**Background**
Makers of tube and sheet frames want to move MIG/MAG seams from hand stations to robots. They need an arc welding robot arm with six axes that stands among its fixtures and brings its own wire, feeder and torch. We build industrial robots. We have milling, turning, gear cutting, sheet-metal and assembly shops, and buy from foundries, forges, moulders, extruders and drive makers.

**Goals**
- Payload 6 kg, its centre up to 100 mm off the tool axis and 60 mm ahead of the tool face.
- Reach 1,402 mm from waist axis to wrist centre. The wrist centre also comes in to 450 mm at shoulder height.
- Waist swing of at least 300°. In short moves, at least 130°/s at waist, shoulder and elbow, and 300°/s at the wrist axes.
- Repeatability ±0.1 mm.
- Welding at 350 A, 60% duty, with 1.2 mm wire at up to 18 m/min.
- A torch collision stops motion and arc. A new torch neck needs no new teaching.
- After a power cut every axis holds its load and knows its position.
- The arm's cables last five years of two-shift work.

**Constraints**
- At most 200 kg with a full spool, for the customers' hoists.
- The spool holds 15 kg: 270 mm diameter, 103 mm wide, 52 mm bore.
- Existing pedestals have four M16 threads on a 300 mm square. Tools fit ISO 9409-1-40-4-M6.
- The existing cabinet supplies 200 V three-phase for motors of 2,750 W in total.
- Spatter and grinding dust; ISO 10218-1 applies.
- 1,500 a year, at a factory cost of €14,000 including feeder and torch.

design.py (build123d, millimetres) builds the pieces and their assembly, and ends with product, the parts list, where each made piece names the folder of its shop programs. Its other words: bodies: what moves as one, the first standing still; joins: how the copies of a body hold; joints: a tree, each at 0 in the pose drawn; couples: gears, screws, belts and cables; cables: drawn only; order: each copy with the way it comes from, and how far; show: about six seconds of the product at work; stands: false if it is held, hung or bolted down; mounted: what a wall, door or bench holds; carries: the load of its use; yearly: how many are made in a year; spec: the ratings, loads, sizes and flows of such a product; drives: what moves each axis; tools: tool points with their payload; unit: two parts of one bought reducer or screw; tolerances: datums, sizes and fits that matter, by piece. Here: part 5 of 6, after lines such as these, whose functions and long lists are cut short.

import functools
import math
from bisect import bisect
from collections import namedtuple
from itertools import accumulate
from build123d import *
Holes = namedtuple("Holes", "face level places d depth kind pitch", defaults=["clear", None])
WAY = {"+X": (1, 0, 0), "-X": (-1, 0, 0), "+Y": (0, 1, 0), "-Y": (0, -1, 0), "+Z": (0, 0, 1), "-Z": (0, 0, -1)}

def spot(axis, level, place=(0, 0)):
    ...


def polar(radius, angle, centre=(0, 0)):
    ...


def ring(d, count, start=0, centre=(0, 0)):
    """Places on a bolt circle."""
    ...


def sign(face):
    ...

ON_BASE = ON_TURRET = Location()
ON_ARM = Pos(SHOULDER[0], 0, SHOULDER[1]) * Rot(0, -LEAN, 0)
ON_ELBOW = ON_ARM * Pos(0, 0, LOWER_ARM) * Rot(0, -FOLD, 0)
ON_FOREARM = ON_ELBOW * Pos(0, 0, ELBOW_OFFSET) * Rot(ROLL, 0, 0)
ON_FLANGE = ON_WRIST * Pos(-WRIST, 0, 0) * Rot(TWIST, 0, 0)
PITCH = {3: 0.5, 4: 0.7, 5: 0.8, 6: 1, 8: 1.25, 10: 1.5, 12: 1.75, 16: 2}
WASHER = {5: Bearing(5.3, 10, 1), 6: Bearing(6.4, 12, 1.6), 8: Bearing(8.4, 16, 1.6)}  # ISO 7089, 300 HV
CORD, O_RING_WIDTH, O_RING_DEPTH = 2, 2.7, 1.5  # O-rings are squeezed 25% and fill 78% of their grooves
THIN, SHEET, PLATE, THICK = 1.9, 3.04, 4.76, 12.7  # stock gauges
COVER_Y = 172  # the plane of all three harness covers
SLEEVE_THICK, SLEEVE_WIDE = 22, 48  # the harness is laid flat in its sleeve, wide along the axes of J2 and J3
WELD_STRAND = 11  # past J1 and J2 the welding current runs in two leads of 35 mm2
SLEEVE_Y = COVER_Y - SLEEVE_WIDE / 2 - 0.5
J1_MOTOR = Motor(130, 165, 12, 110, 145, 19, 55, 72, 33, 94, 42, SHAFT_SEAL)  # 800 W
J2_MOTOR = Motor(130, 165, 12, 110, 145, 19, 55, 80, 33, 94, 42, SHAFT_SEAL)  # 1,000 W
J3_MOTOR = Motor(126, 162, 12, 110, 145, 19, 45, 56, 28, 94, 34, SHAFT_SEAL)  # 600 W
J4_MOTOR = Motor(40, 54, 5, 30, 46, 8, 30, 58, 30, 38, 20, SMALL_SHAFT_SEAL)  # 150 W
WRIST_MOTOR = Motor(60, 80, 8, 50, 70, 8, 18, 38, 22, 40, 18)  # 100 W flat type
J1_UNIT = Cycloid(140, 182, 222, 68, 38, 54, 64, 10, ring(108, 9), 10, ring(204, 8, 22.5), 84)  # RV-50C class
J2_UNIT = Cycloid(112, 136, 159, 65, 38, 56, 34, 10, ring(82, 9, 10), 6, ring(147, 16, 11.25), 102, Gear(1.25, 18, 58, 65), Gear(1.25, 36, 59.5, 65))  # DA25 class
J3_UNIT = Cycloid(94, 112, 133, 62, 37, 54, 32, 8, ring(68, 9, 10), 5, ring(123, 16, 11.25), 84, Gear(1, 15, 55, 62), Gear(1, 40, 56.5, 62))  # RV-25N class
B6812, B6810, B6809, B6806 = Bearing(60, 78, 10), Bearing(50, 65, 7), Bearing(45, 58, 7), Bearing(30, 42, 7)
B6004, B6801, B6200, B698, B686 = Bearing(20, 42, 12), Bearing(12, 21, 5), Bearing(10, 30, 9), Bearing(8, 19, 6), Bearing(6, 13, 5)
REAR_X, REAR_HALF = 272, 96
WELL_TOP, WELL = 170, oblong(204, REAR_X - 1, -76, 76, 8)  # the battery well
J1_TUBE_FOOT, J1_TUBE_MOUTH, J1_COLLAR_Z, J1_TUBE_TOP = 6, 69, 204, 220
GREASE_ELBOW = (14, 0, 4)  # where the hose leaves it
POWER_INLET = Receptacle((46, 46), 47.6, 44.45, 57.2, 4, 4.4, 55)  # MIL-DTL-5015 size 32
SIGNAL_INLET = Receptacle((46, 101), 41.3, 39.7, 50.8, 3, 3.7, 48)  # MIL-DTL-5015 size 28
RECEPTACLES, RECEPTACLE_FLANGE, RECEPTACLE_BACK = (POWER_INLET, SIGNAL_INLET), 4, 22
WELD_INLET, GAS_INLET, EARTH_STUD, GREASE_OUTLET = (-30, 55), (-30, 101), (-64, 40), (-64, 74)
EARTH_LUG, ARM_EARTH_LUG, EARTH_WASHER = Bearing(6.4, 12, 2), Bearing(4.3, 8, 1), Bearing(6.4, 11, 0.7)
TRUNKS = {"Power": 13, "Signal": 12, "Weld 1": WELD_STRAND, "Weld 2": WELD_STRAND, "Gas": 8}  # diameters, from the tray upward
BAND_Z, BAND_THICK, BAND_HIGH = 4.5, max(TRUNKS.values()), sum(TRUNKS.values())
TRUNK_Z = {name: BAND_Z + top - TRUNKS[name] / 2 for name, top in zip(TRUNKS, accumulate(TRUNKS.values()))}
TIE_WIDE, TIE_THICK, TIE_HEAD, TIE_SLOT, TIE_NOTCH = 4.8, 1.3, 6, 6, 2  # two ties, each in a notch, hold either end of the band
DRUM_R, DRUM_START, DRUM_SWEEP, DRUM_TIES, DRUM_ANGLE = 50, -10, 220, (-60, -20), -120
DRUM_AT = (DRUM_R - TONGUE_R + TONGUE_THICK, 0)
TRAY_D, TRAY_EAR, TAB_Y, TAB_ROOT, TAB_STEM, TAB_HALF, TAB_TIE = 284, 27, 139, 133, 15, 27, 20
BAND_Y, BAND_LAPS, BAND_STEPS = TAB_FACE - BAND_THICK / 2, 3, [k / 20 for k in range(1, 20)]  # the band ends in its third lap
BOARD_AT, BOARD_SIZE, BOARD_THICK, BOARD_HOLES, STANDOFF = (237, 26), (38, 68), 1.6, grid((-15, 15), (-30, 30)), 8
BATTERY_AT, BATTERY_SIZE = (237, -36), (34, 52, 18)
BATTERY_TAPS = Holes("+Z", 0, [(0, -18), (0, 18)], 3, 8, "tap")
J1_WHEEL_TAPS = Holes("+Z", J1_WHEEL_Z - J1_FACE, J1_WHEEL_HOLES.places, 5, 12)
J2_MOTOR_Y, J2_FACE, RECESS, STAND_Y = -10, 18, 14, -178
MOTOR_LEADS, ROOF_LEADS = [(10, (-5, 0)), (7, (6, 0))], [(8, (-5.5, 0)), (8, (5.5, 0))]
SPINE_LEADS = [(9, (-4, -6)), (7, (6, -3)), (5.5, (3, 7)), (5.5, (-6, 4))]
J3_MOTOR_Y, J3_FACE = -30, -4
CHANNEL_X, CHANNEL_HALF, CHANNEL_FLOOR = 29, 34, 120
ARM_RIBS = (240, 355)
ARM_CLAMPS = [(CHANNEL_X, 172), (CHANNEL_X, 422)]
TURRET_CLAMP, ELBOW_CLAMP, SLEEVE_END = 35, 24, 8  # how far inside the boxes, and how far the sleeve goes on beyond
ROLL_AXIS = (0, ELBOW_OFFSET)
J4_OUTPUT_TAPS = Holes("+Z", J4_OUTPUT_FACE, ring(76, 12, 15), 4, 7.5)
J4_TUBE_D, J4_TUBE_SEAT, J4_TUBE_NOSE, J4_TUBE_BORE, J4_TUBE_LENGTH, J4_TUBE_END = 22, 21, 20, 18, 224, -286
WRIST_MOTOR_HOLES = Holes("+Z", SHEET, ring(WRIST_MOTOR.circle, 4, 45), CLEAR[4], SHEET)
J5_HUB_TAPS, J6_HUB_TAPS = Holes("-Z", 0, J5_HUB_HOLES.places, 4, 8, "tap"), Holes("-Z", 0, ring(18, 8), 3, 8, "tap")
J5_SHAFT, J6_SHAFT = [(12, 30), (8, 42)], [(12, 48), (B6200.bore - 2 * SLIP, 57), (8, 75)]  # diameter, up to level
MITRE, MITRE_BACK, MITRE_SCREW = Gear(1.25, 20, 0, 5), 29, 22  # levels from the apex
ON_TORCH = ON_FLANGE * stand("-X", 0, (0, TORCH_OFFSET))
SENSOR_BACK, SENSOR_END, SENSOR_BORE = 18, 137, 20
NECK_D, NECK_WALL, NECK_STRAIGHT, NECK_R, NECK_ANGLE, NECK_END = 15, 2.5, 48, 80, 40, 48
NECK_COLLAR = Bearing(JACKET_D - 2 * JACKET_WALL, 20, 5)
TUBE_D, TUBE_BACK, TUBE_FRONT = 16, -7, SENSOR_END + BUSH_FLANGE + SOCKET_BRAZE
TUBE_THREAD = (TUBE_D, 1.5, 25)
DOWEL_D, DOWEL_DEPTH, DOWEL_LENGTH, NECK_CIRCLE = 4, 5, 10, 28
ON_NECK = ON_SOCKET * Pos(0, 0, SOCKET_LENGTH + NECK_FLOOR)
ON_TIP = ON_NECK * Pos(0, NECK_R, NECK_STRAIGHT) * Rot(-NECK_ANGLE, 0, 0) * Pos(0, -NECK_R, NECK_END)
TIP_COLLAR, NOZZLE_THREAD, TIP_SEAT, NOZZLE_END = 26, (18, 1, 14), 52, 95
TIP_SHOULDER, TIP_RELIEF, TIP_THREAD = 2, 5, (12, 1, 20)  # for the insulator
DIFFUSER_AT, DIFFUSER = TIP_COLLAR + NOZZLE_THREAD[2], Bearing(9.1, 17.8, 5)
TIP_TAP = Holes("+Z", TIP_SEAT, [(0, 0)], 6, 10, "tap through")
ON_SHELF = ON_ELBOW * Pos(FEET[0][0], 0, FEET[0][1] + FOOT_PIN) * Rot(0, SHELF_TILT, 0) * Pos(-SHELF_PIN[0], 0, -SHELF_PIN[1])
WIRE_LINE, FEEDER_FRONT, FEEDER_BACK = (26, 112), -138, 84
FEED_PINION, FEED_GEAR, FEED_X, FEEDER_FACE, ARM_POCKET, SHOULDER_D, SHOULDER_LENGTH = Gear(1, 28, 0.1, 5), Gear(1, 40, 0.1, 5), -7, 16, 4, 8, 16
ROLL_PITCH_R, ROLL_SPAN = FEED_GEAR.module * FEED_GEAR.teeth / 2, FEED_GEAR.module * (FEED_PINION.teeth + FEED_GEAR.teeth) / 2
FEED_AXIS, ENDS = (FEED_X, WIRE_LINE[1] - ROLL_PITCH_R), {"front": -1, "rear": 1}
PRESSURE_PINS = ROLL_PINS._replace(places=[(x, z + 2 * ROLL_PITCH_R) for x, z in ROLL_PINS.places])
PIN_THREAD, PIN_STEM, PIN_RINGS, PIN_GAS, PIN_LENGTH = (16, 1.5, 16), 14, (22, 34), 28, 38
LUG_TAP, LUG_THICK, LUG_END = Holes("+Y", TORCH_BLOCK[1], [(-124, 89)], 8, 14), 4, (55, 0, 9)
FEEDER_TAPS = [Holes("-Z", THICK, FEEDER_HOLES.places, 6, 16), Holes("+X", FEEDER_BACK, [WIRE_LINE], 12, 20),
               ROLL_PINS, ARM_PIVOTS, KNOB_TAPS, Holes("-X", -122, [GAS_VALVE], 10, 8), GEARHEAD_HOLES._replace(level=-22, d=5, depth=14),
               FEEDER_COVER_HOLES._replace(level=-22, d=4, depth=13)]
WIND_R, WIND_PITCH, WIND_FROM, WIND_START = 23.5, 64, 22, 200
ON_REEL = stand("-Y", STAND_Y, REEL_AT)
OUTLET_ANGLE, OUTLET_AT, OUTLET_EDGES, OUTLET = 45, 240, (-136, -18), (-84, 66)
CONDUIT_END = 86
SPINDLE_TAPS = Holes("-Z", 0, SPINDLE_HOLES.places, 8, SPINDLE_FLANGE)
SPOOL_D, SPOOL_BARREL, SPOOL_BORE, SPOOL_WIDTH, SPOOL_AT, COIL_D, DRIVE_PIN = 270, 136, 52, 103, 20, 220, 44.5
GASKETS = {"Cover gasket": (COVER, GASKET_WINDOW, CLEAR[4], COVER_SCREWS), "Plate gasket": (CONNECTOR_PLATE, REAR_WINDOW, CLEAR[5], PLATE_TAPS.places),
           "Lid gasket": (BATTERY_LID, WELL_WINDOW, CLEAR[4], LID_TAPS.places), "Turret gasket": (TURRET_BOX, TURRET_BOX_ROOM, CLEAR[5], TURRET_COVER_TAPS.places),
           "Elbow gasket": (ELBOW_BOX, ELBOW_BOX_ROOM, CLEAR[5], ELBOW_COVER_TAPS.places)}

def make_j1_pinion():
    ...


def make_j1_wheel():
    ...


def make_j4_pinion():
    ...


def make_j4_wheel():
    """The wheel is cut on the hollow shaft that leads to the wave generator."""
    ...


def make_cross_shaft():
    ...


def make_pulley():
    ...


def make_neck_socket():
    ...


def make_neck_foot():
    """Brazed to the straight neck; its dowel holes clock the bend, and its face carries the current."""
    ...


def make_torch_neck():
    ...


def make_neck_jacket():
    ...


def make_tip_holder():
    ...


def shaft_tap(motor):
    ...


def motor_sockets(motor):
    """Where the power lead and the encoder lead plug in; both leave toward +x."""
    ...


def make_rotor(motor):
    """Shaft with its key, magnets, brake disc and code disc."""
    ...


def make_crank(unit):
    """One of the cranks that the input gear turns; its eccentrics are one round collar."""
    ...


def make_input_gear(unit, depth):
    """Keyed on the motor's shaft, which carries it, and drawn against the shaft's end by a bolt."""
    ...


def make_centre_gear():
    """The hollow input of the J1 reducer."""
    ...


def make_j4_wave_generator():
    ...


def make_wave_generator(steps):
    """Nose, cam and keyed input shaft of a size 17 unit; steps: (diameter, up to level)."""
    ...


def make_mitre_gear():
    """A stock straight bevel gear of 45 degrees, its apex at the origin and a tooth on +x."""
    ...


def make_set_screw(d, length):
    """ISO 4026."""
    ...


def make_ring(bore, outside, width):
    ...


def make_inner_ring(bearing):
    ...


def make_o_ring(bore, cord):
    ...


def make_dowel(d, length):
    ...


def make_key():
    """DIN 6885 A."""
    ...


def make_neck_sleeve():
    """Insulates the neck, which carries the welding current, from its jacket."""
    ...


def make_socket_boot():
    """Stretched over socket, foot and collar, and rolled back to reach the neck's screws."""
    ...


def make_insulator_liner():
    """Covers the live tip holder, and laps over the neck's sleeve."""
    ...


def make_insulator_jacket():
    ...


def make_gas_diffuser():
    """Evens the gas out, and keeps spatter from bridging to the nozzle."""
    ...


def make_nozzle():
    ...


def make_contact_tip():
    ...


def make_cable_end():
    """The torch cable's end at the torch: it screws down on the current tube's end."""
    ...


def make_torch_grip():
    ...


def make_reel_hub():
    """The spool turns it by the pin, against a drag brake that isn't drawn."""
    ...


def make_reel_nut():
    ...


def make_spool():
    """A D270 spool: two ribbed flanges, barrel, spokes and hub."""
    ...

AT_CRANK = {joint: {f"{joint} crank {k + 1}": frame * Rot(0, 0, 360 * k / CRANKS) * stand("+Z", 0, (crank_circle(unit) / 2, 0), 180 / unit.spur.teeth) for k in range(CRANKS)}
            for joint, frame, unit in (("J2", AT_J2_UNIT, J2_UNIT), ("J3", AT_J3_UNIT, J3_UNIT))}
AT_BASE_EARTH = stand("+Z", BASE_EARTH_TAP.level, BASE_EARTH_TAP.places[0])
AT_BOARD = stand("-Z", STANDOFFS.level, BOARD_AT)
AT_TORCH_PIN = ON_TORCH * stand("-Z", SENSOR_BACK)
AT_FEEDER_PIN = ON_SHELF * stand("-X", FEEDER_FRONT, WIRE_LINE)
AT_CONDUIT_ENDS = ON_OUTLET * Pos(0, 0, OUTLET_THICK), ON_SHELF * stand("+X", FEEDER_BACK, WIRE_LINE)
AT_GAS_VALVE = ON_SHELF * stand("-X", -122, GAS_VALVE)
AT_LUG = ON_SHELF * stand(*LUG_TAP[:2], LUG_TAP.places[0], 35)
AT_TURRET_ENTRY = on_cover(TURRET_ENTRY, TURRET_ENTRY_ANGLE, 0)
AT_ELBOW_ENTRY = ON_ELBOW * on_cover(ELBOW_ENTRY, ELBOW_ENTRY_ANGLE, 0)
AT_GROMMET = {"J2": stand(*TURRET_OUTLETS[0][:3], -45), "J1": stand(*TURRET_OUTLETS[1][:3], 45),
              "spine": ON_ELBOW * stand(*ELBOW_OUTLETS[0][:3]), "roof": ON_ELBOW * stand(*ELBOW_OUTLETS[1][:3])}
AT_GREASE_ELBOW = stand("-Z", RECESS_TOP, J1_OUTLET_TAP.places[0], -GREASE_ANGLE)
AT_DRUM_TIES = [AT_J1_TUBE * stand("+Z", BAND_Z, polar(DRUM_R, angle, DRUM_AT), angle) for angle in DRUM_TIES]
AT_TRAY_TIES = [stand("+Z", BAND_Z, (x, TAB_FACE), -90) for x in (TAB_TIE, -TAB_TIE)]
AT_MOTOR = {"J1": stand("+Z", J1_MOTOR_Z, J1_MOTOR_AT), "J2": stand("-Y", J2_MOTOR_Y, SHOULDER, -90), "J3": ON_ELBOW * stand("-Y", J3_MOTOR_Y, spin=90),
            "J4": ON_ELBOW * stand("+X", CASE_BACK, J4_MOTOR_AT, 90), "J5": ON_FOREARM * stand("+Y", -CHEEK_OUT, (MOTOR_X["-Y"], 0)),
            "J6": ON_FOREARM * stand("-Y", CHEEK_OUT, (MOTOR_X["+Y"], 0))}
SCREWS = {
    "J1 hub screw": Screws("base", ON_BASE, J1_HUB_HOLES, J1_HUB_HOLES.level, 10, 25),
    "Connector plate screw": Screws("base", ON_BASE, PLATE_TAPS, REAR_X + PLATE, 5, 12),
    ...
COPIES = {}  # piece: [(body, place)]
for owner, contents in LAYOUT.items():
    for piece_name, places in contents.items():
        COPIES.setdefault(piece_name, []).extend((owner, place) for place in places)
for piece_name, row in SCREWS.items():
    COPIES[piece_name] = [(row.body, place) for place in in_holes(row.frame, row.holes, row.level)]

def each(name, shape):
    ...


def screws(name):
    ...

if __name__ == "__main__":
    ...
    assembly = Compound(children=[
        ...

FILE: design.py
        *each("Ceramic pin", make_dowel(DOWEL_D, 12)),  # Ceramic pin
        *each("Neck socket", make_neck_socket()),  # Neck socket
        *each("Neck foot", make_neck_foot()),  # Neck foot
        *each("O-ring 10", make_o_ring(10, 1)),  # O-ring 10
        *each("O-ring 11", make_o_ring(11, 1.5)),  # O-ring 11
        *each("Socket boot", make_socket_boot()),  # Socket boot
        *each("Neck sleeve", make_neck_sleeve()),  # Neck sleeve
        *each("Neck collar", make_ring(*NECK_COLLAR)),  # Neck collar
        *each("Neck jacket", make_neck_jacket()),  # Neck jacket
        *each("Torch neck", make_torch_neck()),  # Torch neck
        *each("Tip holder", make_tip_holder()),  # Tip holder
        *each("Insulator liner", make_insulator_liner()),  # Insulator liner
        *each("Insulator jacket", make_insulator_jacket()),  # Insulator jacket

        *each("Gas diffuser", make_gas_diffuser()),  # Gas diffuser
        *each("Contact tip", make_contact_tip()),  # Contact tip
        *each("Nozzle", make_nozzle()),  # Nozzle
        *each("Cable end", make_cable_end()),  # Cable end
        *each("Torch grip", make_torch_grip()),  # Torch grip
        *each("J1 centre gear", make_centre_gear()),  # J1 centre gear
        *each("J1 wheel", make_j1_wheel()),  # J1 wheel
        *each("Bearing 6812 inner", make_inner_ring(B6812)),  # Bearing 6812 inner
        *each("J1 rotor", make_rotor(J1_MOTOR)),  # J1 rotor
        *each("J1 pinion", make_j1_pinion()),  # J1 pinion
        *each("Pinion washer", make_ring(6.6, 26, 2)),  # Pinion washer
        *each("J2 rotor", make_rotor(J2_MOTOR)),  # J2 rotor
        *each("J2 input gear", make_input_gear(J2_UNIT, J2_MOTOR_Y + J2_MOTOR.out - J2_FACE)),  # J2 input gear
        *each("J3 rotor", make_rotor(J3_MOTOR)),  # J3 rotor
        *each("J3 input gear", make_input_gear(J3_UNIT, J3_MOTOR_Y + J3_MOTOR.out - J3_FACE)),  # J3 input gear
        *each("J2 crank", make_crank(J2_UNIT)),  # J2 crank
        *each("J3 crank", make_crank(J3_UNIT)),  # J3 crank
        *each("J4 wave generator", make_j4_wave_generator()),  # J4 wave generator
        *each("J4 wheel", make_j4_wheel()),  # J4 wheel
        *each("Bearing 6806 inner", make_inner_ring(B6806)),  # Bearing 6806 inner
        *each("Bearing 6809 inner", make_inner_ring(B6809)),  # Bearing 6809 inner
        *each("Gear set screw", make_set_screw(4, 5)),  # Gear set screw
        *each("J4 rotor", make_rotor(J4_MOTOR)),  # J4 rotor
        *each("J4 pinion", make_j4_pinion()),  # J4 pinion
        *each("J5 wave generator", make_wave_generator(J5_SHAFT)),  # J5 wave generator
        *each("Pulley", make_pulley()),  # Pulley
        *each("Pulley set screw", make_set_screw(3, 8)),  # Pulley set screw
        *each("Wrist rotor", make_rotor(WRIST_MOTOR)),  # Wrist rotor
        *each("J6 wave generator", make_wave_generator(J6_SHAFT)),  # J6 wave generator
        *each("Mitre gear", make_mitre_gear()),  # Mitre gear
        *each("Bearing 6200 inner", make_inner_ring(B6200)),  # Bearing 6200 inner
        *each("Cross shaft", make_cross_shaft()),  # Cross shaft
        *each("Key", make_key()),  # Key
        *each("Bearing 698 inner", make_inner_ring(B698)),  # Bearing 698 inner
        *each("Shim ring", make_ring(8, 11.4, 2)),  # Shim ring
        *each("Reel hub", make_reel_hub()),  # Reel hub
        *each("Spool", make_spool()),  # Spool
        *each("Wire coil", make_ring(SPOOL_BARREL, COIL_D, SPOOL_WIDTH - 12)),  # Wire coil
        *each("Reel nut", make_reel_nut()),  # Reel nut
        *screws("J1 hub screw"),  # J1 hub screw
        *screws("Connector plate screw"),  # Connector plate screw
        *screws("Connector screw"),  # Connector screw
        *screws("Power connector screw"),  # Power connector screw
        *screws("Earth screw"),  # Earth screw
        *screws("Lid screw"),  # Lid screw
        *screws("Board screw"),  # Board screw
        *screws("Battery screw"),  # Battery screw
        *screws("Base earth screw"),  # Base earth screw
        *screws("Floor bolt"),  # Floor bolt
        *screws("J1 rim screw"),  # J1 rim screw
        *screws("Index screw"),  # Index screw
        *screws("J1 wheel screw"),  # J1 wheel screw
        *screws("Pinion screw"),  # Pinion screw
        *screws("J1 motor screw"),  # J1 motor screw
        *screws("J2 hub screw"),  # J2 hub screw
        *screws("J2 motor screw"),  # J2 motor screw
        *screws("J2 draw bolt"),  # J2 draw bolt
        *screws("Turret cover screw"),  # Turret cover screw
        *screws("Turret clamp screw"),  # Turret clamp screw
        *screws("Stand screw"),  # Stand screw
        *screws("Spindle screw"),  # Spindle screw
        *screws("Insulator screw"),  # Insulator screw
        *screws("J2 rim screw"),  # J2 rim screw
        *screws("J3 rim screw"),  # J3 rim screw
        *screws("Arm cover screw"),  # Arm cover screw
        *screws("Arm clamp screw"),  # Arm clamp screw
        *screws("Arm earth screw"),  # Arm earth screw
        *screws("Upper boss screw"),  # Upper boss screw
        *screws("Lower boss screw"),  # Lower boss screw
        *screws("Rail screw"),  # Rail screw
        *screws("J3 hub screw"),  # J3 hub screw
        *screws("J3 motor screw"),  # J3 motor screw
        *screws("J3 draw bolt"),  # J3 draw bolt
        *screws("J4 motor screw"),  # J4 motor screw
        *screws("Roll housing screw"),  # Roll housing screw
        *screws("J4 rim screw"),  # J4 rim screw
        *screws("Seal ring screw"),  # Seal ring screw
        *screws("Elbow cover screw"),  # Elbow cover screw
        *screws("Elbow clamp screw"),  # Elbow clamp screw
        *screws("Front foot screw"),  # Front foot screw
        *screws("Rear foot screw"),  # Rear foot screw
        *screws("Left shelf screw"),  # Left shelf screw
        *screws("Right shelf screw"),  # Right shelf screw
        *screws("Feeder screw"),  # Feeder screw
        *screws("Lug screw"),  # Lug screw
        *screws("Gearhead screw"),  # Gearhead screw
        *screws("Feeder cover screw"),  # Feeder cover screw
        *screws("J4 output screw"),  # J4 output screw
        *screws("J4 hub screw"),  # J4 hub screw
        *screws("J5 motor screw"),  # J5 motor screw
        *screws("J6 motor screw"),  # J6 motor screw
        *screws("J5 plate screw"),  # J5 plate screw
        *screws("J6 plate screw"),  # J6 plate screw
        *screws("J5 rim screw"),  # J5 rim screw
        *screws("Trunnion screw"),  # Trunnion screw
        *screws("Left cover screw"),  # Left cover screw
        *screws("Right cover screw"),  # Right cover screw
        *screws("J5 hub screw"),  # J5 hub screw
        *screws("J6 rim screw"),  # J6 rim screw
        *screws("J6 hub screw"),  # J6 hub screw
        *screws("Adapter screw"),  # Adapter screw
        *screws("Bracket screw"),  # Bracket screw
        *screws("Holder screw"),  # Holder screw
        *screws("Neck screw"),  # Neck screw
    ])


# ================================================================ the product
def copies(*names):
    """All copies of these pieces; a copy's own name stands for itself."""
    return [copy for name in names for copy in ([f"{name}-{k + 1}" for k in range(len(COPIES[name]))] if name in COPIES else [name])]


def on(name, body):
    return next(f"{name}-{k + 1}" for k, (owner, _) in enumerate(COPIES[name]) if owner == body)


def place_of(copy):
    name, _, number = copy.rpartition("-")
    return COPIES[name][int(number) - 1][1]


def at(frame, *point):
    return [round(v, 4) for v in (frame * Pos(*point or (0, 0, 0))).position]


def toward(frame, way):
    return [round(v, 7) for v in ((frame * Pos(*WAY.get(way, way))).position - frame.position).normalized()]


def female(*patterns):
    return [{"male": False, "d": h.d, "pitch": h.pitch or PITCH[h.d], "from": spot(h.face, h.level, p), "to": spot(h.face, h.level - sign(h.face) * h.depth, p)}
            for h in patterns for p in h.places]


def thread(d, pitch, start, end, male=True):
    return [{"male": male, "d": d, "pitch": pitch, "from": [0, 0, start], "to": [0, 0, end]}]


WHITE, BLACK, STEEL = "#eeeee2 paint", "black paint", "steel"
# Before machining, the A356 castings are treated to T6 and the iron ones stress-relieved
MADE = {
    ("cast iron", WHITE): ["Base"],
    ("ductile iron", WHITE): ["Turret"],
    ("aluminium A356", WHITE): ["Lower arm", "Elbow housing", "Roll housing", "Forearm", "Wrist body"],
    ("aluminium A380", WHITE): ["Forearm cover"],
    ("case-hardening steel 16MnCr5", STEEL): ["J1 pinion", "J1 wheel", "J4 pinion", "J4 wheel"],
    ("alloy steel 42CrMo4", STEEL): ["Trunnion", "Cross shaft", "Tool flange"],
    ("steel C45", STEEL): ["J1 cable tube", "J4 cable tube", "Stop pin", "J4 hub"],
    ("aluminium 6061-T6", "aluminium"): ["Pulley", "Bearing spacer", "Torch adapter", "Torch holder", "Harness clamp"],
    ("mild steel S235", BLACK): ["Cable tray"],  # a PTFE paint, on which the band slides
    ("aluminium 6061-T6", BLACK): ["Torch bracket"],
    ("brass C360", "nickel"): ["Neck socket", "Neck foot"],
    ("brass C360", "brass"): ["Tip holder"],
    ("stainless steel 304", "stainless steel"): ["Neck jacket"],
    ("copper", "copper"): ["Torch neck", "Current tube"],
    ("aluminium 5052-H32", WHITE): ["Turret cover", "Arm cover", "Elbow cover", "Seal ring", "Feeder shelf", "Shelf foot"],
    ("mild steel S235", WHITE): ["Connector plate", "Battery lid"],
    ("structural steel S355", WHITE): ["Reel stand"],
    ("mild steel S235", "blackened steel"): ["Motor plate", "Index plate", "Cable drum"],
    ("acetal (POM)", "black plastic"): ["Feeder insulator"],
    ("phenolic laminate", "#d9793a plastic"): ["Conduit insulator"],
    ("PETG", "clear"): ["Spool guard"],
    ("rubber NBR", "black rubber"): list(GASKETS),
    ("FR4", "green plastic"): ["Battery board"],
}
PIECES = {name: {"folder": name.lower().replace(" ", "_"), "material": material, "finish": finish} for (material, finish), names in MADE.items() for name in names}
PIECES["Current tube"]["threads"] = thread(*TUBE_THREAD[:2], TUBE_BACK, TUBE_BACK + TUBE_THREAD[2])
PIECES["Tip holder"]["threads"] = thread(*TIP_THREAD[:2], TIP_RELIEF, TIP_THREAD[2]) + female(TIP_TAP)


def buy(article, *parts):
    """parts: (piece, material, finish, grams, threads); gives the pieces' names."""
    for name, *facts in parts:
        PIECES[name] = {"bought": article, **{key: fact for key, fact in zip(("material", "finish", "grams", "threads"), facts) if fact}}
    return [part[0] for part in parts]


def buy_motor(name, rating, grams, flange_taps=None, shaft_taps=None):
    seal = [(f"{name} shaft seal", "rubber NBR", "black rubber", 4)] * (f"{name} shaft seal" in COPIES)
    return buy(f"AC servo motor 200 V {rating}, with 24 V holding brake and 17-bit absolute encoder",
               (f"{name} stator", STEEL, BLACK, round(0.58 * grams), flange_taps), (f"{name} rotor", STEEL, STEEL, round(0.2 * grams), shaft_taps),
               (f"{name} brake", STEEL, BLACK, round(0.16 * grams)), (f"{name} encoder", "aluminium", BLACK, round(0.04 * grams)),
               (f"{name} rotor bearing", STEEL, STEEL, round(0.01 * grams)), *seal)


def buy_cycloid(name, article, unit, grams, gear, gear_taps=None):
    rim_taps = None if unit is J1_UNIT else female(Holes("+Z", unit.rim_to, unit.rim_places, unit.rim_screw, unit.rim_to - unit.rim_from))
    cranks = [(f"{name} crank", STEEL, STEEL, round(0.02 * grams))] * (name in AT_CRANK)
    return buy(article, (f"{name} carrier", STEEL, STEEL, round((0.46 if cranks else 0.52) * grams), female(Holes("-Z", 0, unit.hub_places, unit.hub_screw, 20))),
               (f"{name} case", STEEL, "blackened steel", round(0.36 * grams), rim_taps), (f"{name} main bearing", STEEL, STEEL, round(0.03 * grams)),
               (f"{name} output seal", "rubber NBR", "black rubber", 20), *cranks, (f"{name} {gear}", STEEL, STEEL, round(0.06 * grams), gear_taps))


def buy_strain_wave(name, article, grams, hub_taps=None, ring_taps=None, ring_share=0.45):
    fitted = [(f"{name} {part}", *facts) for part, *facts in (("output seal", "rubber NBR", "black rubber", 2), ("nose bearing", STEEL, STEEL, 3), ("input bearing", STEEL, STEEL, 6))]
    return buy(article, (f"{name} circular spline", STEEL, "blackened steel", round(ring_share * grams), ring_taps), (f"{name} flexspline", STEEL, STEEL, round(0.28 * grams), hub_taps),
               (f"{name} crossed roller", STEEL, STEEL, round(0.08 * grams)), *[part for part in fitted if part[0] in COPIES],
               (f"{name} wave generator", STEEL, STEEL, round((0.64 - ring_share) * grams)))


MOTOR = {"J1": buy_motor("J1", "800 W 2.55 N m, 3000 rpm rated, 5000 top", 7200, shaft_taps=female(shaft_tap(J1_MOTOR))),
         "J2": buy_motor("J2", "1000 W 4.77 N m, 2000 rpm rated, 4000 top", 8000, shaft_taps=female(shaft_tap(J2_MOTOR))),
         "J3": buy_motor("J3", "600 W 2.86 N m, 2000 rpm rated, 4000 top", 5600, shaft_taps=female(shaft_tap(J3_MOTOR))),
         "J4": buy_motor("J4", "150 W 0.48 N m, 3000 rpm rated, 6000 top", 800)}
WRIST_MOTOR_PARTS = buy_motor("Wrist", "100 W 0.32 N m, 3000 rpm rated, 6000 top, flat", 850, female(Holes("-Z", 0, WRIST_MOTOR_HOLES.places, 4, WRIST_MOTOR.flange)))
MOTOR |= {joint: [f"{part}-{k}" for part in WRIST_MOTOR_PARTS[:4]] + copies("Wrist rotor bearing")[2 * k - 2:2 * k] for k, joint in ((1, "J5"), (2, "J6"))}
REDUCER = {
    "J1": buy_cycloid("J1", "hollow cycloidal reducer RV-50C class, 32.5:1, 490 N m", J1_UNIT, 14600, "centre gear", female(J1_WHEEL_TAPS)),
    "J2": buy_cycloid("J2", "cycloidal reducer DA25 class, 118:1 at the case, 563 N m", J2_UNIT, 6300, "input gear"),
    "J3": buy_cycloid("J3", "cycloidal reducer RV-25N class, 106.7:1 at the case, 245 N m", J3_UNIT, 3800, "input gear"),
    "J4": buy_strain_wave("J4", "hollow hat-type strain wave reducer SHF-25-2SH class, 31:1 at the circular spline, 27 N m", 1310, ring_taps=female(J4_OUTPUT_TAPS), ring_share=0.29),
    "J5": buy_strain_wave("J5", "sealed strain wave reducer size 17 with input shaft, 80:1, 15 N m", 560, female(J5_HUB_TAPS)),
    "J6": buy_strain_wave("J6", "sealed strain wave reducer size 17 with input shaft, 50:1, 11 N m", 680, female(J6_HUB_TAPS)),
}
FEEDER = buy("four-roll wire feeder: DC gear motor 24 V 90 W with encoder, gas valve, insulated mounts",
             ("Feeder frame", "PA6-GF30", "#2a2628 plastic", 1400, female(*FEEDER_TAPS)), ("Feeder cover", "ABS", "#d41f3c plastic", 100),
             ("Feeder gearhead", "aluminium", "aluminium", 800), ("Feeder motor", STEEL, BLACK, 1200),
             ("Feed pinion", STEEL, "blackened steel", 60), ("Feed roll", STEEL, "blackened steel", 110), ("Pressure roll", STEEL, "blackened steel", 110),
             ("Feed roll screw", STEEL, "blackened steel", 14, thread(6, 1, 0, -11)),
             *[(f"{end.title()} pressure arm", "PA6-GF30", "#2a2628 plastic", 25, [tap]) for end, tap in zip(ENDS, female(PRESSURE_PINS))],
             ("Pressure spring", "spring steel", STEEL), ("Pressure knob", "PA6", "black plastic", 15, thread(6, 1, -30, -42)),
             ("Torch block", "brass", BLACK, 600, female(LUG_TAP, Holes("-X", FEEDER_FRONT, [WIRE_LINE], PIN_THREAD[0], PIN_THREAD[2] + 2.5, pitch=PIN_THREAD[1]))),
             ("Gas pipe", "PA6", "black plastic"), ("Gas valve", "brass", "brass", 90, thread(10, 1.5, 0, -7)))
buy("crimp cable lug 70 mm2, M8", ("Weld lug", "copper", "nickel", 45))
REEL = buy("spool hub 50 mm with drag brake", ("Reel spindle", STEEL, "zinc steel", 600, female(SPINDLE_TAPS)), ("Reel hub", "PA6-GF30", "black plastic", 280, thread(48, 3, 114, 132)))
SPOOL = buy("spool D270 with 15 kg of welding wire 1.2", ("Spool", "PS", "#2b2b30 plastic", 650), ("Wire coil", STEEL, "copper", 15000))
buy("spool hub nut M48x3", ("Reel nut", "aluminium", "aluminium", 150, thread(48, 3, 0, 22, False)))
buy("coaxial torch cable 350 A with end fittings", ("Power pin", "brass", "brass", 70, thread(*PIN_THREAD[:2], 0, -PIN_THREAD[2])), ("Feeder sleeve", "PA6", "#2472d0 plastic", 160),
    ("Cable end", "brass", "brass", 50, thread(*TUBE_THREAD[:2], 12, SENSOR_BACK - TUBE_BACK, False)), ("Torch grip", "PA6", "#38383c plastic", 110))
buy("wire conduit end fitting M12", ("Conduit end", "PA6", "#3c3c42 plastic", 70, thread(12, 1.75, 0, -16)))
buy("torch shock sensor, bore 20, 24 V break contact", ("Shock sensor", "aluminium", BLACK, 620))
buy("flanged insulating bush 16x20x23", ("Insulating bush", "PEEK", "black plastic"))
buy("hardened diamond locating pin 5x16, head 6 long", ("Case diamond pin", STEEL, STEEL))
buy("hardened diamond locating pin 4x10, head 5 long", ("Holder diamond pin", STEEL, STEEL))
buy("zirconia dowel 4x12", ("Ceramic pin", "ceramic", "white plastic", 1))
buy("brass lock nut M16x1.5", ("Torch nut", "brass", "brass", 20, thread(*TUBE_THREAD[:2], 0, 8, False)))
INSULATOR = buy("nozzle insulator 350 A, M12x1 to M18x1", ("Insulator liner", "glass-bonded mica", "#d9d4c4 plastic", 8, thread(*TIP_THREAD[:2], TIP_SHOULDER, 30, False)),
                ("Insulator jacket", "brass", "brass", 27, thread(*NOZZLE_THREAD[:2], TIP_COLLAR, DIFFUSER_AT)))
buy("ceramic gas diffuser 350 A", ("Gas diffuser", "ceramic", "white plastic", 3))
buy("gas nozzle 350 A, M18x1", ("Nozzle", "copper", "nickel", 75, thread(*NOZZLE_THREAD[:2], TIP_COLLAR, DIFFUSER_AT + 2, False)))
buy("contact tip M6 for 1.2 wire", ("Contact tip", "copper", "copper", 17, thread(6, 1, 0, -8)))
buy("silicone-coated glass-fibre insulating sleeve 15, wall 1, 250 C", ("Neck sleeve", "silicone", "white plastic"))
buy("PTFE spacer ring 17x20x5", ("Neck collar", "PTFE", "white plastic"))
buy("clear silicone insulating boot 36", ("Socket boot", "silicone", "clear"))
buy("keyed circular connector MIL-DTL-5015 32-7P, square flange, with plug, 250 V: 7 crimp pins of 23 A and 28 of 13 A", ("Power connector", "aluminium", "#8b8d92 paint", 340))
buy("keyed circular connector MIL-DTL-5015 28-21S, square flange, with plug: 37 crimp sockets of 13 A", ("Base connector", "aluminium", "#8b8d92 paint", 260))
for piece_name in ("Drum tie", "Tray tie"):
    buy(f"heat-stabilised cable tie 200 x {TIE_WIDE}", (piece_name, "PA6", "black plastic"))
buy("self-adhesive rubber tape 50 x 1, cut to length", ("Tab pad", "rubber NBR", "black rubber"))
buy("ISO10642 M4x8, thread lock", ("Drum screw", None, "blackened steel"))
buy("ISO10642 M3x8, thread lock", ("Tray screw", None, "blackened steel"))
buy("insulated welding cable bulkhead socket 400 A, M24x1.5", ("Weld terminal", "brass", "#6f7176 plastic", 240, thread(24, 1.5, 0, -18)))
buy("gas bulkhead coupling M10x1", ("Gas coupling", "brass", "brass", 20, thread(10, 1, 0, -11)))
buy("breather plug M10x1", ("Breather", "brass", "brass", 15, thread(10, 1, 0, -9)))
buy("banjo elbow M6 for tube 6", ("Grease elbow", "brass", "nickel", 8, thread(6, 1, 0, -5)))
buy("bulkhead union M10x1 for tube 6, with cap", ("Grease outlet", "brass", "nickel", 22, thread(10, 1, 0, -11)))
buy("encoder backup pack 3.6 V, two primary ER14505 cells with fuse and plug", ("Battery pack", "ABS", "black plastic", 50, female(BATTERY_TAPS)))
buy("urethane stop bumper 26 x 25 on a steel stud M10", ("Bumper", "TPU", "#d6d99c plastic", 25, thread(10, 1.5, 0, -13)))
buy("urethane sleeve 17x22x18", ("Stop sleeve", "TPU", "#d6d99c plastic"))
buy("grease nipple DIN 71412 M8", ("Grease nipple", STEEL, "blackened steel", 5, thread(8, 1.25, 0, -6)))
buy("slit barbed cable grommet 32, for leads 10 and 7", ("Grommet", "rubber NBR", "black rubber"))
buy("slit barbed cable grommet 32, for leads 9, 7 and two of 5.5", ("Spine grommet", "rubber NBR", "black rubber"))
buy("slit barbed cable grommet 32, for two leads of 8", ("Roof grommet", "rubber NBR", "black rubber"))
buy("slit slide-in grommet for flat cable 22 x 48", ("Sleeve grommet", "rubber NBR", "black rubber"))
buy("barbed cable bush 18", ("Cable bush", "TPU", "black plastic"))
buy("lip seal 50x58x4", ("J1 tube seal", "rubber NBR", "black rubber"))
buy("lip seal 85x100x8", ("J4 seal", "rubber NBR", "black rubber"))
buy("ORING 110x2", ("Motor O-ring", "rubber NBR", "black rubber"))
for size, cord in ((10, 1), (11, 1.5), (84, CORD), (102, CORD), (122, CORD), (128, CORD), (182, CORD)):
    buy(f"ORING {size}x{cord}", (f"O-ring {size}", "rubber NBR" if cord == CORD else "rubber FKM", "black rubber"))
buy("lip seal 22x35x5", ("J4 tube seal", "rubber NBR", "black rubber"))
buy("thin-walled shaft wear sleeve 85 x 21", ("Wear sleeve", "stainless steel 304", STEEL))
buy("toothed belt HTD 600-5M-9", ("J5 belt", "rubber CR", "black rubber"))
buy("toothed belt HTD 450-5M-9", ("J6 belt", "rubber CR", "black rubber"))
buy("hardened mitre gear, module 1.25, 20 teeth, bore 8 with keyway", ("Mitre gear", STEEL, STEEL, 30, female(Holes("+X", 9, [(0, MITRE_SCREW)], 4, 5))))
buy("shaft end washer 6.6x26x2", ("Pinion washer", STEEL, STEEL))
buy("wave spring washer 25x29.8x0.4 for a bearing of 30, three waves, 3.3 free", ("Wave washer", "spring steel", "blackened steel"))
PIECES["Wave washer"]["flexible"] = True
buy("spacer ring 8x11.4x2", ("Shim ring", STEEL, STEEL))
buy("parallel key DIN 6885 A 2x2x8", ("Key", STEEL, STEEL))
buy("ISO4762 M5x10", ("Box screw", None, "blackened steel"))
buy("ISO4026 M5x8", ("Cheek plug", None, "blackened steel"))
buy("serrated lock washer DIN 6798 A 6.4", ("Earth washer", "spring steel", "zinc steel"))  # drawn flat and without its teeth
buy("crimp ring terminal M6", ("Earth lug", "copper", "nickel"))
buy("crimp ring terminal M4", ("Arm earth lug", "copper", "nickel"))
buy("knurled compression limiter 8.4x12x2.5", ("Compression limiter", STEEL, "zinc steel"))
for size, article in (("6812", "ball bearing 6812, 60x78x10"), ("6810", "sealed ball bearing 6810, 50x65x7"), ("6809", "ball bearing 6809, 45x58x7"),
                      ("6806", "sealed ball bearing 6806, 30x42x7"), ("6200", "BEARING 6200"), ("698", "sealed ball bearing 698, 8x19x6")):
    buy(article, (f"Bearing {size} inner", STEEL, STEEL), (f"Bearing {size} outer", STEEL, STEEL))
for piece_name, article in {"Standoff": "STANDOFF M3x8", "Drain plug": "ISO4026 M8x8", "Tool dowel": "ISO2338 6x12", "Torch dowel": "ISO2338 4x10", "Holder set screw": "ISO4026 M6x12",
                            "Wrist plug": "ISO4026 M6x6", "Gear set screw": "ISO4026 M4x5", "Pulley set screw": "ISO4026 M3x8", "Shelf nut": "CLINCH M6", "Case dowel": "ISO2338 5x16",
                            "Earth nut": "ISO7040 M6", "Insulator nut": "ISO7040 M5", "Conduit nut": "ISO4035 M12", "Bulkhead nut": "ISO4035 M10x1", "Terminal nut": "ISO4035 M24x1.5"}.items():
    buy(article, (piece_name,))
for size in WASHER:  # they come captive on their screws, and keep the pressure on the aluminium under 250 MPa
    buy(f"ISO7089 M{size}", (f"Washer M{size}", None, "blackened steel"))
# Cap screws are class 12.9, tightened by torque. They, the button heads and the set screws get threadlocker, drain plugs and nipples thread sealant,
# and the flanges of the J4 motor and the strain-wave units liquid gasket; none of the three is drawn
for piece_name, row in SCREWS.items():
    buy(f"{row.standard} M{row.d}x{row.length}", (piece_name, None, "blackened steel"))
buy("socket head floor bolt M16", ("Floor bolt", STEEL, "blackened steel"))


def hinge(name, fixed, moves, frame, way="+Z", **more):
    return {"name": name, "type": "hinge", "on": fixed, "moves": moves, "at": at(frame), "axis": toward(frame, way), **more}


def shaft(name, fixed, frame, way="+Z"):
    return hinge(name, fixed, name, frame, way)


def pose(*angles):
    return {f"J{k + 1}": angle for k, angle in enumerate(angles)}


def fed(wire):
    """The turns of feeder and reel for so much wire."""
    return {"feed": round(math.degrees(wire / ROLL_PITCH_R) * FEED_GEAR.teeth / FEED_PINION.teeth), "reel": round(math.degrees(2 * wire / COIL_D))}


def put(names, way="+Z", travel=60, frame=None):
    """One step; the way is the first copy's own, unless a frame is named."""
    names = copies(*([names] if isinstance(names, str) else names))
    return {"put": names, "from": toward(frame or place_of(names[0]), way), "travel": travel}


def singly(name, travel=20):
    return [put(copy, travel=travel) for copy in copies(name)]


def screw_in(*names, sunk=0):
    return [put(name, travel=SCREWS[name].length + 2 + sunk) for name in names]


def aside(name, first, *steps):
    return {"group": name, "steps": [{"put": copies(*([first] if isinstance(first, str) else first))}, *steps]}


def bearing(size, inner, outer):
    return [on(f"Bearing {size} outer", outer), on(f"Bearing {size} inner", inner)]


def arm_drive(joint):
    return [aside(f"{joint} drive", MOTOR[joint], put(f"{joint} input gear"), *screw_in(f"{joint} draw bolt")),
            put(f"@{joint} drive", "+Z", 150, AT_MOTOR[joint]), *screw_in(f"{joint} motor screw")]


def wrist_drive(joint, face, plate_copy):
    rotor = f"{joint} rotor"
    return [aside(f"{joint} drive", MOTOR[joint], put(plate_copy), *screw_in(f"{joint} motor screw"), put(on("Pulley", rotor)), put(on("Pulley set screw", rotor), travel=12)),
            put(f"@{joint} drive", face, 110, ON_FOREARM), *screw_in(f"{joint} plate screw")]


FRAME = {"base": ON_BASE, "turret": ON_TURRET, "lower arm": ON_ARM, "elbow": ON_ELBOW, "forearm": ON_FOREARM, "flange": ON_FLANGE}


def via(owner, *rows, frame=None):
    """Points of a cable on one body: place, direction, place, direction and so on."""
    frame = frame or FRAME[owner]
    return [[owner, at(frame, *point), toward(frame, way)] for point, way in zip(rows[::2], rows[1::2])]


def lead(d, *stretches, finish="black rubber"):
    return {"d": d, "finish": finish, "through": [point for stretch in stretches for point in stretch]}


def plugged(joint, owner, motor, socket):
    return via(owner, motor_sockets(motor)[socket], "-X", frame=AT_MOTOR[joint])


def backward(points):
    return [[owner, point, [-v for v in way]] for owner, point, way in points[::-1]]


def sideways(points, by):
    return [[owner, [x, y + by, z], way] for owner, (x, y, z), way in points]


def strand(middle, side, u, v):
    """One lead of a bundle in the elbow, so far beside the bundle's middle."""
    side, points = Vector(toward(ON_ELBOW, side)), []
    for owner, point, way in middle:
        side = (side - Vector(way) * side.dot(Vector(way))).normalized()
        points += via(owner, (u, v, 0), "+Z", frame=Plane(point, side, way).location)
    return points


def in_grommet(owner, name, place=(0, 0), way="+Z"):
    return via(owner, (*place, -1.5), way, frame=AT_GROMMET[name])


def in_sleeve(owner, u=0, v=0, inside=None):
    """A point in the sleeve's end, or so far inside the box's wall; it leads out of the box."""
    entry, clamp = {"turret": (AT_TURRET_ENTRY, TURRET_CLAMP), "elbow": (AT_ELBOW_ENTRY, ELBOW_CLAMP)}[owner]
    return via(owner, (u, clamp + SLEEVE_END if inside is None else inside, SLEEVE_Y - COVER_Y + v), "-Y", frame=entry)


def at_plate(inlet, inside, way="-X"):
    return via("base", (REAR_X + PLATE - inside, *inlet), way)


def band_point(t, z):
    """With J1 at zero the band lies in a spiral from the tray's tab (t = 0) to the drum (t = 1), whose centre moves over to the drum's."""
    first, last = math.degrees(math.atan2(BAND_Y, -TAB_TIE)), DRUM_ANGLE + DRUM_TIES[0] + 360 * BAND_LAPS
    outer, inner = math.hypot(TAB_TIE, BAND_Y), DRUM_R + BAND_THICK / 2
    return Vector(*polar(outer + (inner - outer) * t, first + (last - first) * t, polar(DRUM_AT[0] * t, DRUM_ANGLE)), z)


def trunk(name, inlet, inside, onward, **look):
    """From the connector plate to the tray's ties, round the spiral to the drum's, up the J1 tube, and on from there."""
    z = TRUNK_Z[name]
    spiral = [via("base" if t < 0.5 else "turret", tuple(band_point(t, z)), tuple(band_point(t + 0.01, z) - band_point(t - 0.01, z))) for t in BAND_STEPS]
    on_tray, on_drum = [[via(owner, (BAND_THICK / 2, 0, z - BAND_Z), way, frame=tie) for tie in ties] for owner, way, ties in (("base", "-Y", AT_TRAY_TIES), ("turret", "+Y", AT_DRUM_TIES))]
    return lead(TRUNKS[name], at_plate(inlet, inside), via("base", *TO_TRAY[name]), *on_tray, *spiral, *on_drum,
                via("turret", *FROM_DRUM[name], (*IN_TUBE[name], J1_TUBE_TOP - 6), "+Z"), onward, **look)


def turret_lead(joint, motor, socket, breakout, inside, outside):
    """Branches off the power or signal trunk, and leaves the turret's box by a grommet."""
    d, place = MOTOR_LEADS[socket]
    return lead(d, [breakout], via("turret", *inside), in_grommet("turret", joint, place), via("turret", *outside), plugged(joint, "turret", motor, socket))


def spine_lead(joint, motor, socket, *outside):
    """From the sleeve out through the grommet beside the J4 motor."""
    d, (u, v) = SPINE_LEADS[2 * (joint == "J4") + socket]
    return lead(d, backward(strand(SPINE_BUNDLE, "+X", u, -v)), via("elbow", *outside), plugged(joint, "elbow", motor, socket))


def roof_lead(k, *outside):
    """From the sleeve out through the grommet on top of the box."""
    d, place = ROOF_LEADS[k]
    return lead(d, backward(strand(ROOF_BUNDLE, "+X", *place)), *outside)


def wrist_lead(joint, socket):
    """From the sleeve round the service loop and through the J4 tube."""
    y, z = (1 if joint == "J5" else -1), (1 if (joint == "J6") == (socket == 0) else -1)
    over = via("forearm", (-365, -16, 35 * z), "-X", (-440, -17, 35 * z), "-X") if joint == "J6" else via("forearm", (-365, 17, 24 * z), "-X")
    return lead(5.5, backward(strand(WRIST_BUNDLE, "+Y", 3 * y, 3 * z)), via("forearm", (J4_TUBE_END, 3 * y, 3 * z), "-X"), over, plugged(joint, "forearm", WRIST_MOTOR, socket))

# The harness is one piece from the base's connectors to the motors' and the feeder's plugs, with no plug in the boxes.
# It is threaded in from the elbow; its crimped contacts are then clicked into the connectors
# From the tray's ties to the drum's the band is 1,320 long. J1 winds it from 1.7 to 2.7 turns, on a radius of 56 at the least: 4.3 diameters.
# From the drum on, the trunks turn with the tube and the turret, so none is twisted. The power trunk has a braid in place of a jacket
TO_TRAY = {
    "Power": [(202, 40, 42), (-0.99, -0.13, -0.14), (155, 41, 33), (-0.96, 0.21, -0.24), (114, 70, 19), (-0.58, 0.8, -0.18), (84, 105, 13), (-0.74, 0.69, -0.08)],
    "Signal": [(190, 40, 74), (-0.8, -0.04, -0.6), (152, 45, 48), (-0.84, 0.29, -0.47), (118, 66, 33), (-0.66, 0.72, -0.22), (85, 104, 26), (-0.73, 0.66, -0.08)],
    "Weld 1": [(184, -7, 49), (-0.79, 0.6, 0), (146, 28, 49), (-0.69, 0.72, -0.01), (117, 64, 46), (-0.53, 0.84, -0.11), (83, 107, 40), (-0.74, 0.66, -0.11)],
    "Weld 2": [(188, -2, 59), (-0.72, 0.7, -0.05), (152, 34, 57), (-0.68, 0.71, -0.05), (117, 68, 57), (-0.67, 0.75, -0.05), (83, 105, 52), (-0.75, 0.65, -0.12)],
    "Gas": [(193, -18, 77), (-0.79, 0.41, -0.47), (146, 28, 61), (-0.67, 0.74, 0.05), (117, 63, 66), (-0.47, 0.88, 0.04), (80, 109, 62), (-0.8, 0.61, -0.11)],
}
FROM_DRUM = {
    "Power": [(-19, -80, 11), (0.96, 0.02, -0.01), (14, -65, 10), (0.68, 0.75, -0.02), (27, -28, 16), (-0.08, 0.94, 0.27),
              (6, 9, 43), (-0.53, 0.33, 0.78), (-9, 8, 106), (0.1, -0.03, 1.02)],
    "Signal": [(-21, -82, 23), (1, -0.05, -0.03), (16, -66, 23), (0.65, 0.76, -0.04), (27, -26, 30), (-0.19, 0.93, 0.33),
               (11, 6, 57), (-0.34, 0.37, 0.89), (4, 13, 115), (0.01, -0.03, 1.01)],
    "Weld 1": [(-23, -78, 34), (1.01, 0.03, -0.08), (9, -61, 32), (0.59, 0.81, 0.01), (16, -23, 40), (-0.25, 0.89, 0.41),
               (5, -4, 58), (-0.41, 0.42, 0.83), (-1, -4, 114), (0.07, -0.21, 0.98)],
    "Weld 2": [(-26, -80, 45), (0.98, -0.1, -0.08), (12, -64, 43), (0.63, 0.79, -0.01), (21, -26, 50), (-0.18, 0.85, 0.38),
               (12, -3, 72), (-0.23, 0.41, 0.88), (10, 2, 116), (0.06, -0.07, 1.02)],
    "Gas": [(-26, -83, 55), (0.93, -0.18, -0.03), (12, -67, 53), (0.52, 0.87, -0.04), (11, -28, 56), (-0.44, 0.82, 0.31),
            (-7, -9, 88), (-0.28, 0.09, 0.97), (-11, -8, 104), (-0.22, 0.04, 0.99)],
}
IN_TUBE = {"Power": (-6, 6), "Signal": (8.5, 8.5), "Weld 1": (3, -12), "Weld 2": (11, -4), "Gas": (-7, -7)}
POWER = via("turret", (6, 23, 258), (0.4, 0.6, 0.6), (32, 60, 270), (0.6, 1, -0.2), (35, 116, 240), (-0.48, 0.64, -0.59), (-17, 134, 216), (-1.03, -0.05, -0.08)) + in_sleeve("turret", -2, -14.5)
SIGNAL = via("turret", (13, 15, 238), (0.3, 0.5, 0.8), (24, 116, 248), (-0.25, 0.83, -0.47), (-13, 145, 228), (-0.97, 0.14, -0.15)) + in_sleeve("turret", 5, -4.5)
STRAND_Y = [(SLEEVE_THICK + side * WELD_STRAND) / 2 for side in (-1, 1)]  # the welding leads' places in the sleeve
WELD = [via("turret", (10, 0, 251), (0.36, 0.57, 0.74), (31, 31, 270), (0.55, 0.82, 0.19),
            (47, 127, 237), (-0.53, 0.69, -0.49), (-16, 163, 219), (-0.96, 0.23, 0.11)) + in_sleeve("turret", 0, STRAND_Y[1]),
        via("turret", (19, 3, 245), (0.44, 0.42, 0.78), (42, 30, 265), (0.58, 0.79, 0.18),
            (49, 126, 225), (-0.42, 0.8, -0.43), (-23, 160, 207), (-1.01, -0.09, 0.11)) + in_sleeve("turret", 0, STRAND_Y[0])]
GAS = via("turret", (-9, 17, 268), (0.05, 0.79, 0.57), (-17, 138, 205), (-0.93, 0.39, 0.1)) + in_sleeve("turret", -7, -2.5)
SPINE_BUNDLE = in_grommet("elbow", "spine", way="-Z") + via("elbow", (9, 34, 146), (-0.9, 0.2, -0.1), (-68, 100, 160), (0.03, 1, 0.06)) + in_sleeve("elbow", 0, 2)
ROOF_BUNDLE = in_grommet("elbow", "roof", way="-Z") + via("elbow", (-118, 133, 142), (0.7, 0.8, -0.4)) + in_sleeve("elbow", 3, 16.5)
# Its loop in the spine pays out 130 mm, so that J5's and J6's motors are plugged in outside the forearm
WRIST_BUNDLE = via("elbow", (-60, *ROLL_AXIS), "+X", (38, -7, 96), (1, 0, 0.1), (64, 12, 121), (-0.1, 0.7, 0.8), (-21, 33, 124), (-1.1, 0, -0.2),
                   (-57, 68, 135), (-0.2, 0.8, 0.3), (-76, 106, 143), (-0.2, 1, -0.2)) + in_sleeve("elbow", 0, -12)
EARTH_PIN = polar(16, 225, POWER_INLET.place)
# From clamp to clamp the sleeve is 379 long past J2 and 299 past J3; the clamps are at most 365 and 284 apart.
# Saddles and grommets hold it on edge, so it bends the thin way: at the ranges' ends on a radius of 42 to 53.
# It is cloth, and the trunks' sheaths end at its mouth, so the leads slide in it and each bends by itself. None is over 11 thick: 3.8 diameters
PAST_J2 = in_sleeve("turret", inside=0) + via("lower arm", (-11, SLEEVE_Y + 16, -12), "+Z", (CHANNEL_X, SLEEVE_Y, 120), "+Z")
PAST_J3 = via("lower arm", (CHANNEL_X, SLEEVE_Y, ARM_CLAMPS[1][1]), "+Z", (23, SLEEVE_Y, 568), (-0.6, 0, 1)) + backward(in_sleeve("elbow", inside=0))
SLEEVE = in_sleeve("turret") + PAST_J2 + PAST_J3 + backward(in_sleeve("elbow"))
REEL_SLEEVE = via("turret", (0, 0, CONDUIT_END), "+Z", frame=AT_CONDUIT_ENDS[0]) + via("turret", (525, -159, 876), (0.68, 0.59, 0.43))  # the conduit's bend protectors
FEEDER_SLEEVE = via("elbow", (385, 92, 210), (-0.69, -0.61, 0.4)) + via("elbow", (0, 0, CONDUIT_END), "-Z", frame=AT_CONDUIT_ENDS[1])
# the shock sensor's lead is wound round the torch cable's sleeve
WOUND = [point for k in range(1, 9) for point in via("elbow", (WIND_R, 0, WIND_FROM + k * WIND_PITCH / 4), (0, 2 * math.pi * WIND_R, WIND_PITCH),
                                                     frame=AT_FEEDER_PIN * Rot(0, 0, WIND_START + 90 * k))]
# Rails, all from the cabinets: 200 V three-phase from six servo amplifiers (J1 to J6: 5, 7, 4, 1.6, 0.9, 0.9 A, three times that at peak);
#   24 V 3 A for the six brakes, from the safety board; 5 V 1 A and six serial pairs for the encoders; 24 V 5 A for feeder and gas valve;
#   12 to 36 V 350 A from the welding supply, which returns through the work. 3.6 V from the battery board keeps the encoders' count.
# The stop buttons are on pendant and operator box: their two channels drop the amplifiers' contactors and the brakes' 24 V.
#   The shock sensor's break contact is a 24 V input of the same circuit.
# Each motor has a power lead (U, V, W, earth, brake pair) from its amplifier and an encoder lead (5 V, battery, data pair).
# Power connector, 35 pins: the six phases of J1 and J2 (15 and 21 A at peak) and the common earth on the seven of 23 A;
#   the twelve phases of J3 to J6 (12 A at most) and the six brake pairs on 24 of the 28 of 13 A.
# Signal connector, 37 sockets: 24 for the encoders, 6 for the feeder's motor and encoder, 2 each for gas valve and shock sensor, 1 for the screens.
CABLES = [
    # past J1: motor power and brakes; encoders, feeder and shock sensor; welding current, two leads of 35 mm2 crimped in the terminal's barrel; gas
    trunk("Power", POWER_INLET.place, RECEPTACLE_BACK, POWER),
    trunk("Signal", SIGNAL_INLET.place, RECEPTACLE_BACK, SIGNAL),
    *[trunk(f"Weld {k + 1}", place, 30, WELD[k]) for k, place in enumerate(ring(WELD_STRAND, 2, -90, WELD_INLET))],
    trunk("Gas", GAS_INLET, 21, GAS, finish="blue plastic"),
    lead(4, via("base", (BATTERY_AT[0], -30, WELL_TOP - BATTERY_SIZE[2]), "-Z", (BATTERY_AT[0] - 3, -14, 135), "+Y"), via("base", (-7, 22, BOARD_THICK), "-Z", frame=AT_BOARD), finish="red plastic"),  # cells
    # backup to the encoders' cores
    lead(5, via("base", (-7, -21, BOARD_THICK), "+Z", frame=AT_BOARD), via("base", (BOARD_AT[0] - 7, 47, 135), "-Z"),
         at_plate(polar(10, 90, SIGNAL_INLET.place), RECEPTACLE_BACK, "+X")),
    # the power connector's earth pin is wired to the base's casting and the connector plate's stud, and by the trunk's earth core to the lower arm
    lead(4, via("base", (0, EARTH_LUG.outside / 2, EARTH_LUG.width), "+Y", frame=AT_BASE_EARTH), via("base", (233, -14, 30), (0, 1, 0.2), (233, 14, 31), "+Y"),
         at_plate(EARTH_PIN, RECEPTACLE_BACK, "+X"), finish="green plastic"),
    lead(4, via("base", (REAR_X - EARTH_LUG.width, EARTH_STUD[0], EARTH_STUD[1] - 7), "-X", (236, -30, 35), "+Y", (234, 13, 35), "+Y"),
         at_plate(EARTH_PIN, RECEPTACLE_BACK, "+X"), finish="green plastic"),
    lead(3, POWER[-1:], PAST_J2, via("lower arm", (CHANNEL_X, SLEEVE_Y - 8, 185), (0, -0.3, 1), (CHANNEL_X, CHANNEL_FLOOR + 2, ARM_RIBS[0] - 4), (0, -0.3, 1)), finish="green plastic"),
    # the flat sleeved harness; its width is drawn as two strands side by side
    *[lead(SLEEVE_THICK, sideways(SLEEVE, side * SLEEVE_THICK / 2)) for side in (-1, 1)],
    # the two welding leads in it; the crimped splice that joins them to the 70 mm2 cable in the arm is left out
    *[lead(WELD_STRAND, sideways(in_sleeve("turret") + PAST_J2 + PAST_J3[:1], y)) for y in STRAND_Y],
    # power and encoder leads of J1 to J6
    turret_lead("J1", J1_MOTOR, 0, POWER[1], [(43, 145, 261), (-0.6, 0.7, -0.1), (-71, 97, 238), (-0.2, -0.9, -0.1), (19, 26, 231), (1, -0.1, 0.1)], [(148, -41, 268), (0, -0.9, 0.5)]),
    turret_lead("J1", J1_MOTOR, 1, SIGNAL[0], [(39, 32, 253), (1, 0.2, 0)], [(151, -36, 296), (0, -0.8, 0.6)]),
    turret_lead("J2", J2_MOTOR, 0, POWER[1], [(-15, 151, 261), (-0.9, 0.4, 0), (-103, 28, 247), (-0.2, -1, 0.2)], [(-131, -121, 265), (-0.5, -0.4, 0.8)]),
    turret_lead("J2", J2_MOTOR, 1, SIGNAL[0], [(6, 71, 262), (-0.5, 0.9, 0), (-52, 88, 251), (-0.8, -0.3, -0.3)], [(-134, -142, 280), (-0.4, -0.3, 0.9)]),
    spine_lead("J3", J3_MOTOR, 0, (32, -82, 128), (-0.7, -0.6, -0.3)),
    spine_lead("J3", J3_MOTOR, 1, (53, -81, 127), (-0.4, -0.9, 0.1)),
    spine_lead("J4", J4_MOTOR, 0, (55, -71, 149), (-0.4, -0.8, 0.4), (12, -87, 182), (-0.7, 0.7, 0.3)),
    spine_lead("J4", J4_MOTOR, 1, (56, -93, 145), (-0.3, -0.4, 0.9), (38, -78, 179), (-0.3, 0.9, 0.2)),
    *[wrist_lead(joint, socket) for joint in ("J5", "J6") for socket in (0, 1)],
    # welding current to the torch block's lug, gas to the valve, and the feeder's control
    lead(16, via("lower arm", (CHANNEL_X + 3, SLEEVE_Y, ARM_CLAMPS[1][1]), "+Z", (62, SLEEVE_Y, 515), (0.5, 0, 0.86)), via("elbow", (173, 75, 53), (0.35, -0.3, 0.85)),
         via("elbow", (130, 52, 24), (-1, 0, 0.35), (0, 56, 36), "-X", frame=ON_SHELF), via("elbow", LUG_END, "-X", frame=AT_LUG)),
    roof_lead(0, via("elbow", (-190, 70, 258), (-0.6, -0.7, 0.4), (-206, 14, 284), (0, -1, 0.2)), via("elbow", (0, 0, 62), "-Z", frame=AT_GAS_VALVE)),
    roof_lead(1, via("elbow", (-88, FEEDER_FACE, 48), "-Y", frame=ON_SHELF)),
    # the torch cable, and the shock sensor's lead beside it
    lead(21, via("elbow", (0, 0, 168), "+Z", frame=AT_FEEDER_PIN), via("elbow", (-358, 28, 421), (-0.9, 0, 0.42), (-517, 38, 539), (-0.87, 0.05, 0.48), (-632, 44, 562), (-0.98, 0.05, -0.15),
                                                                       (-704, 50, 480), (-0.05, 0.05, -1), (-696, 58, 330), (0, 0.05, -1)), via("flange", (0, 0, 150), "-Z", frame=AT_TORCH_PIN)),
    lead(5, via("elbow", (FEEDER_FRONT, 0, 120), "-X", frame=ON_SHELF), WOUND, via("elbow", (-7, -22, 186), "+Z", frame=AT_FEEDER_PIN),
         via("elbow", (-358, 15, 425), (-0.9, 0.1, 0.42), (-517, 25, 543), (-0.87, 0.05, 0.48), (-632, 31, 566), (-0.98, 0.05, -0.15),
             (-708, 37, 480), (-0.05, 0.05, -1), (-700, 45, 330), (0, 0.05, -1)),
         via("flange", (-18, 0, -120), "+Z", (-19, 0, -20), "+Z", (-15.5, 0, SENSOR_BACK), "+Z", frame=ON_TORCH)),
    # the liner's last stretch, from the torch cable to the contact tip; the gas flows round it
    lead(4, via("flange", (0, 0, 150), "-Z", frame=AT_TORCH_PIN), via("flange", (0, 0, NECK_STRAIGHT), "+Z", frame=ON_NECK),
         via("flange", (0, 0, -NECK_END), "+Z", (0, 0, TIP_SEAT - 8), "+Z", frame=ON_TIP), finish=STEEL),
    # the wire where no liner hides it: in the tip, between the feed rolls and from the coil
    lead(1.2, via("flange", (0, 0, TIP_SEAT - 8), "+Z", (0, 0, NOZZLE_END + 12), "+Z", frame=ON_TIP), finish="copper"),
    lead(1.2, via("elbow", (FEEDER_BACK, *WIRE_LINE), "-X", (FEEDER_FRONT, *WIRE_LINE), "-X", frame=ON_SHELF), finish="copper"),
    lead(1.2, via("turret", (50, OUTLET[0], OUTLET[1]), "+X", (OUTLET_AT, *OUTLET), "+X", frame=ON_REEL * Rot(0, 0, OUTLET_ANGLE)), finish="copper"),
    # Its conduit is 2,100 long; the whole ranges of J2 and J3 need 2,055, with bends of 100. The slack lies in a bow behind the right side
    lead(13, REEL_SLEEVE, via("turret", (674, 157, 963), (0.28, 0.95, 0.14), (644, 497, 1152), (-0.64, 0.51, 0.58)),
         via("elbow", (668, 524, -6), (-0.68, -0.33, 0.65), (537, 375, 113), (-0.44, -0.84, 0.31)), FEEDER_SLEEVE, finish="#2f6fbf plastic"),
    *[lead(18, sleeve, finish="#3c3c42 plastic") for sleeve in (REEL_SLEEVE, FEEDER_SLEEVE)],
    # J1's old grease, in a stiff tube that passes over the band
    lead(6, via("base", GREASE_ELBOW, "+X", frame=AT_GREASE_ELBOW), via("base", (150, -50, 64), (1, -0.25, -0.02)), at_plate(GREASE_OUTLET, 21, "+X"), finish="white plastic"),
]

ORDER = [
    aside("waist", "Turret",
          put("J1 cable tube", "-Z", 100), put("Stop pin", "-Z"),
          put("Stop sleeve", "-Z"), put("Index plate", "-Z"), *screw_in("Index screw"), put("O-ring 182"),
          # the bearing is pressed on while the bare wheel lies on the press's table
          aside("J1 gearing", REDUCER["J1"], aside("J1 shaft", "J1 wheel", put(bearing("6812", "J1 input", "turret"))), put("@J1 shaft", "+Z", 60, ON_TURRET), *screw_in("J1 wheel screw")),
          put("@J1 gearing", "-Z", 210, ON_TURRET), *screw_in("J1 rim screw"),
          put(on("O-ring 84", "base"), "-Z", 90), put("Base", "-Z", 150), *screw_in("J1 hub screw", sunk=10),
          # the seal passes the tongue on a fitting sleeve
          put("J1 tube seal", "-Z", 90), put("Grease elbow", travel=80), put("Cable drum", "-Z", 70), put("Drum screw", travel=10)),
    {"put": ["@waist"]},
    put("Motor O-ring-1"), aside("J1 drive", MOTOR["J1"], put("J1 pinion", "-Z"), put("Pinion washer"), *screw_in("Pinion screw")),
    put("@J1 drive", "+Z", 150, ON_TURRET), *screw_in("J1 motor screw"), *singly("Grommet"), put("Grease nipple-1"), *singly("Drain plug")[:2],
    aside("J2 gearing", REDUCER["J2"][:-1], put(on("O-ring 102", "turret"), "-Z")), put("@J2 gearing", "+Y", 90, ON_TURRET), *screw_in("J2 hub screw"),
    put("Motor O-ring-2"), *arm_drive("J2"),
    aside("lower arm", "Lower arm", put(["Case dowel", "Case diamond pin"], travel=20), put("O-ring 128"), put(on("O-ring 102", "lower arm")), put("Arm earth lug"), *screw_in("Arm earth screw")),
    put("@lower arm", "+Y", 120, ON_ARM), put("Washer M6", travel=100), *screw_in("J2 rim screw", sunk=100),
    *screw_in("Upper boss screw", "Lower boss screw", "Rail screw"), *singly("Bumper"), *singly("Grease nipple")[1:3],
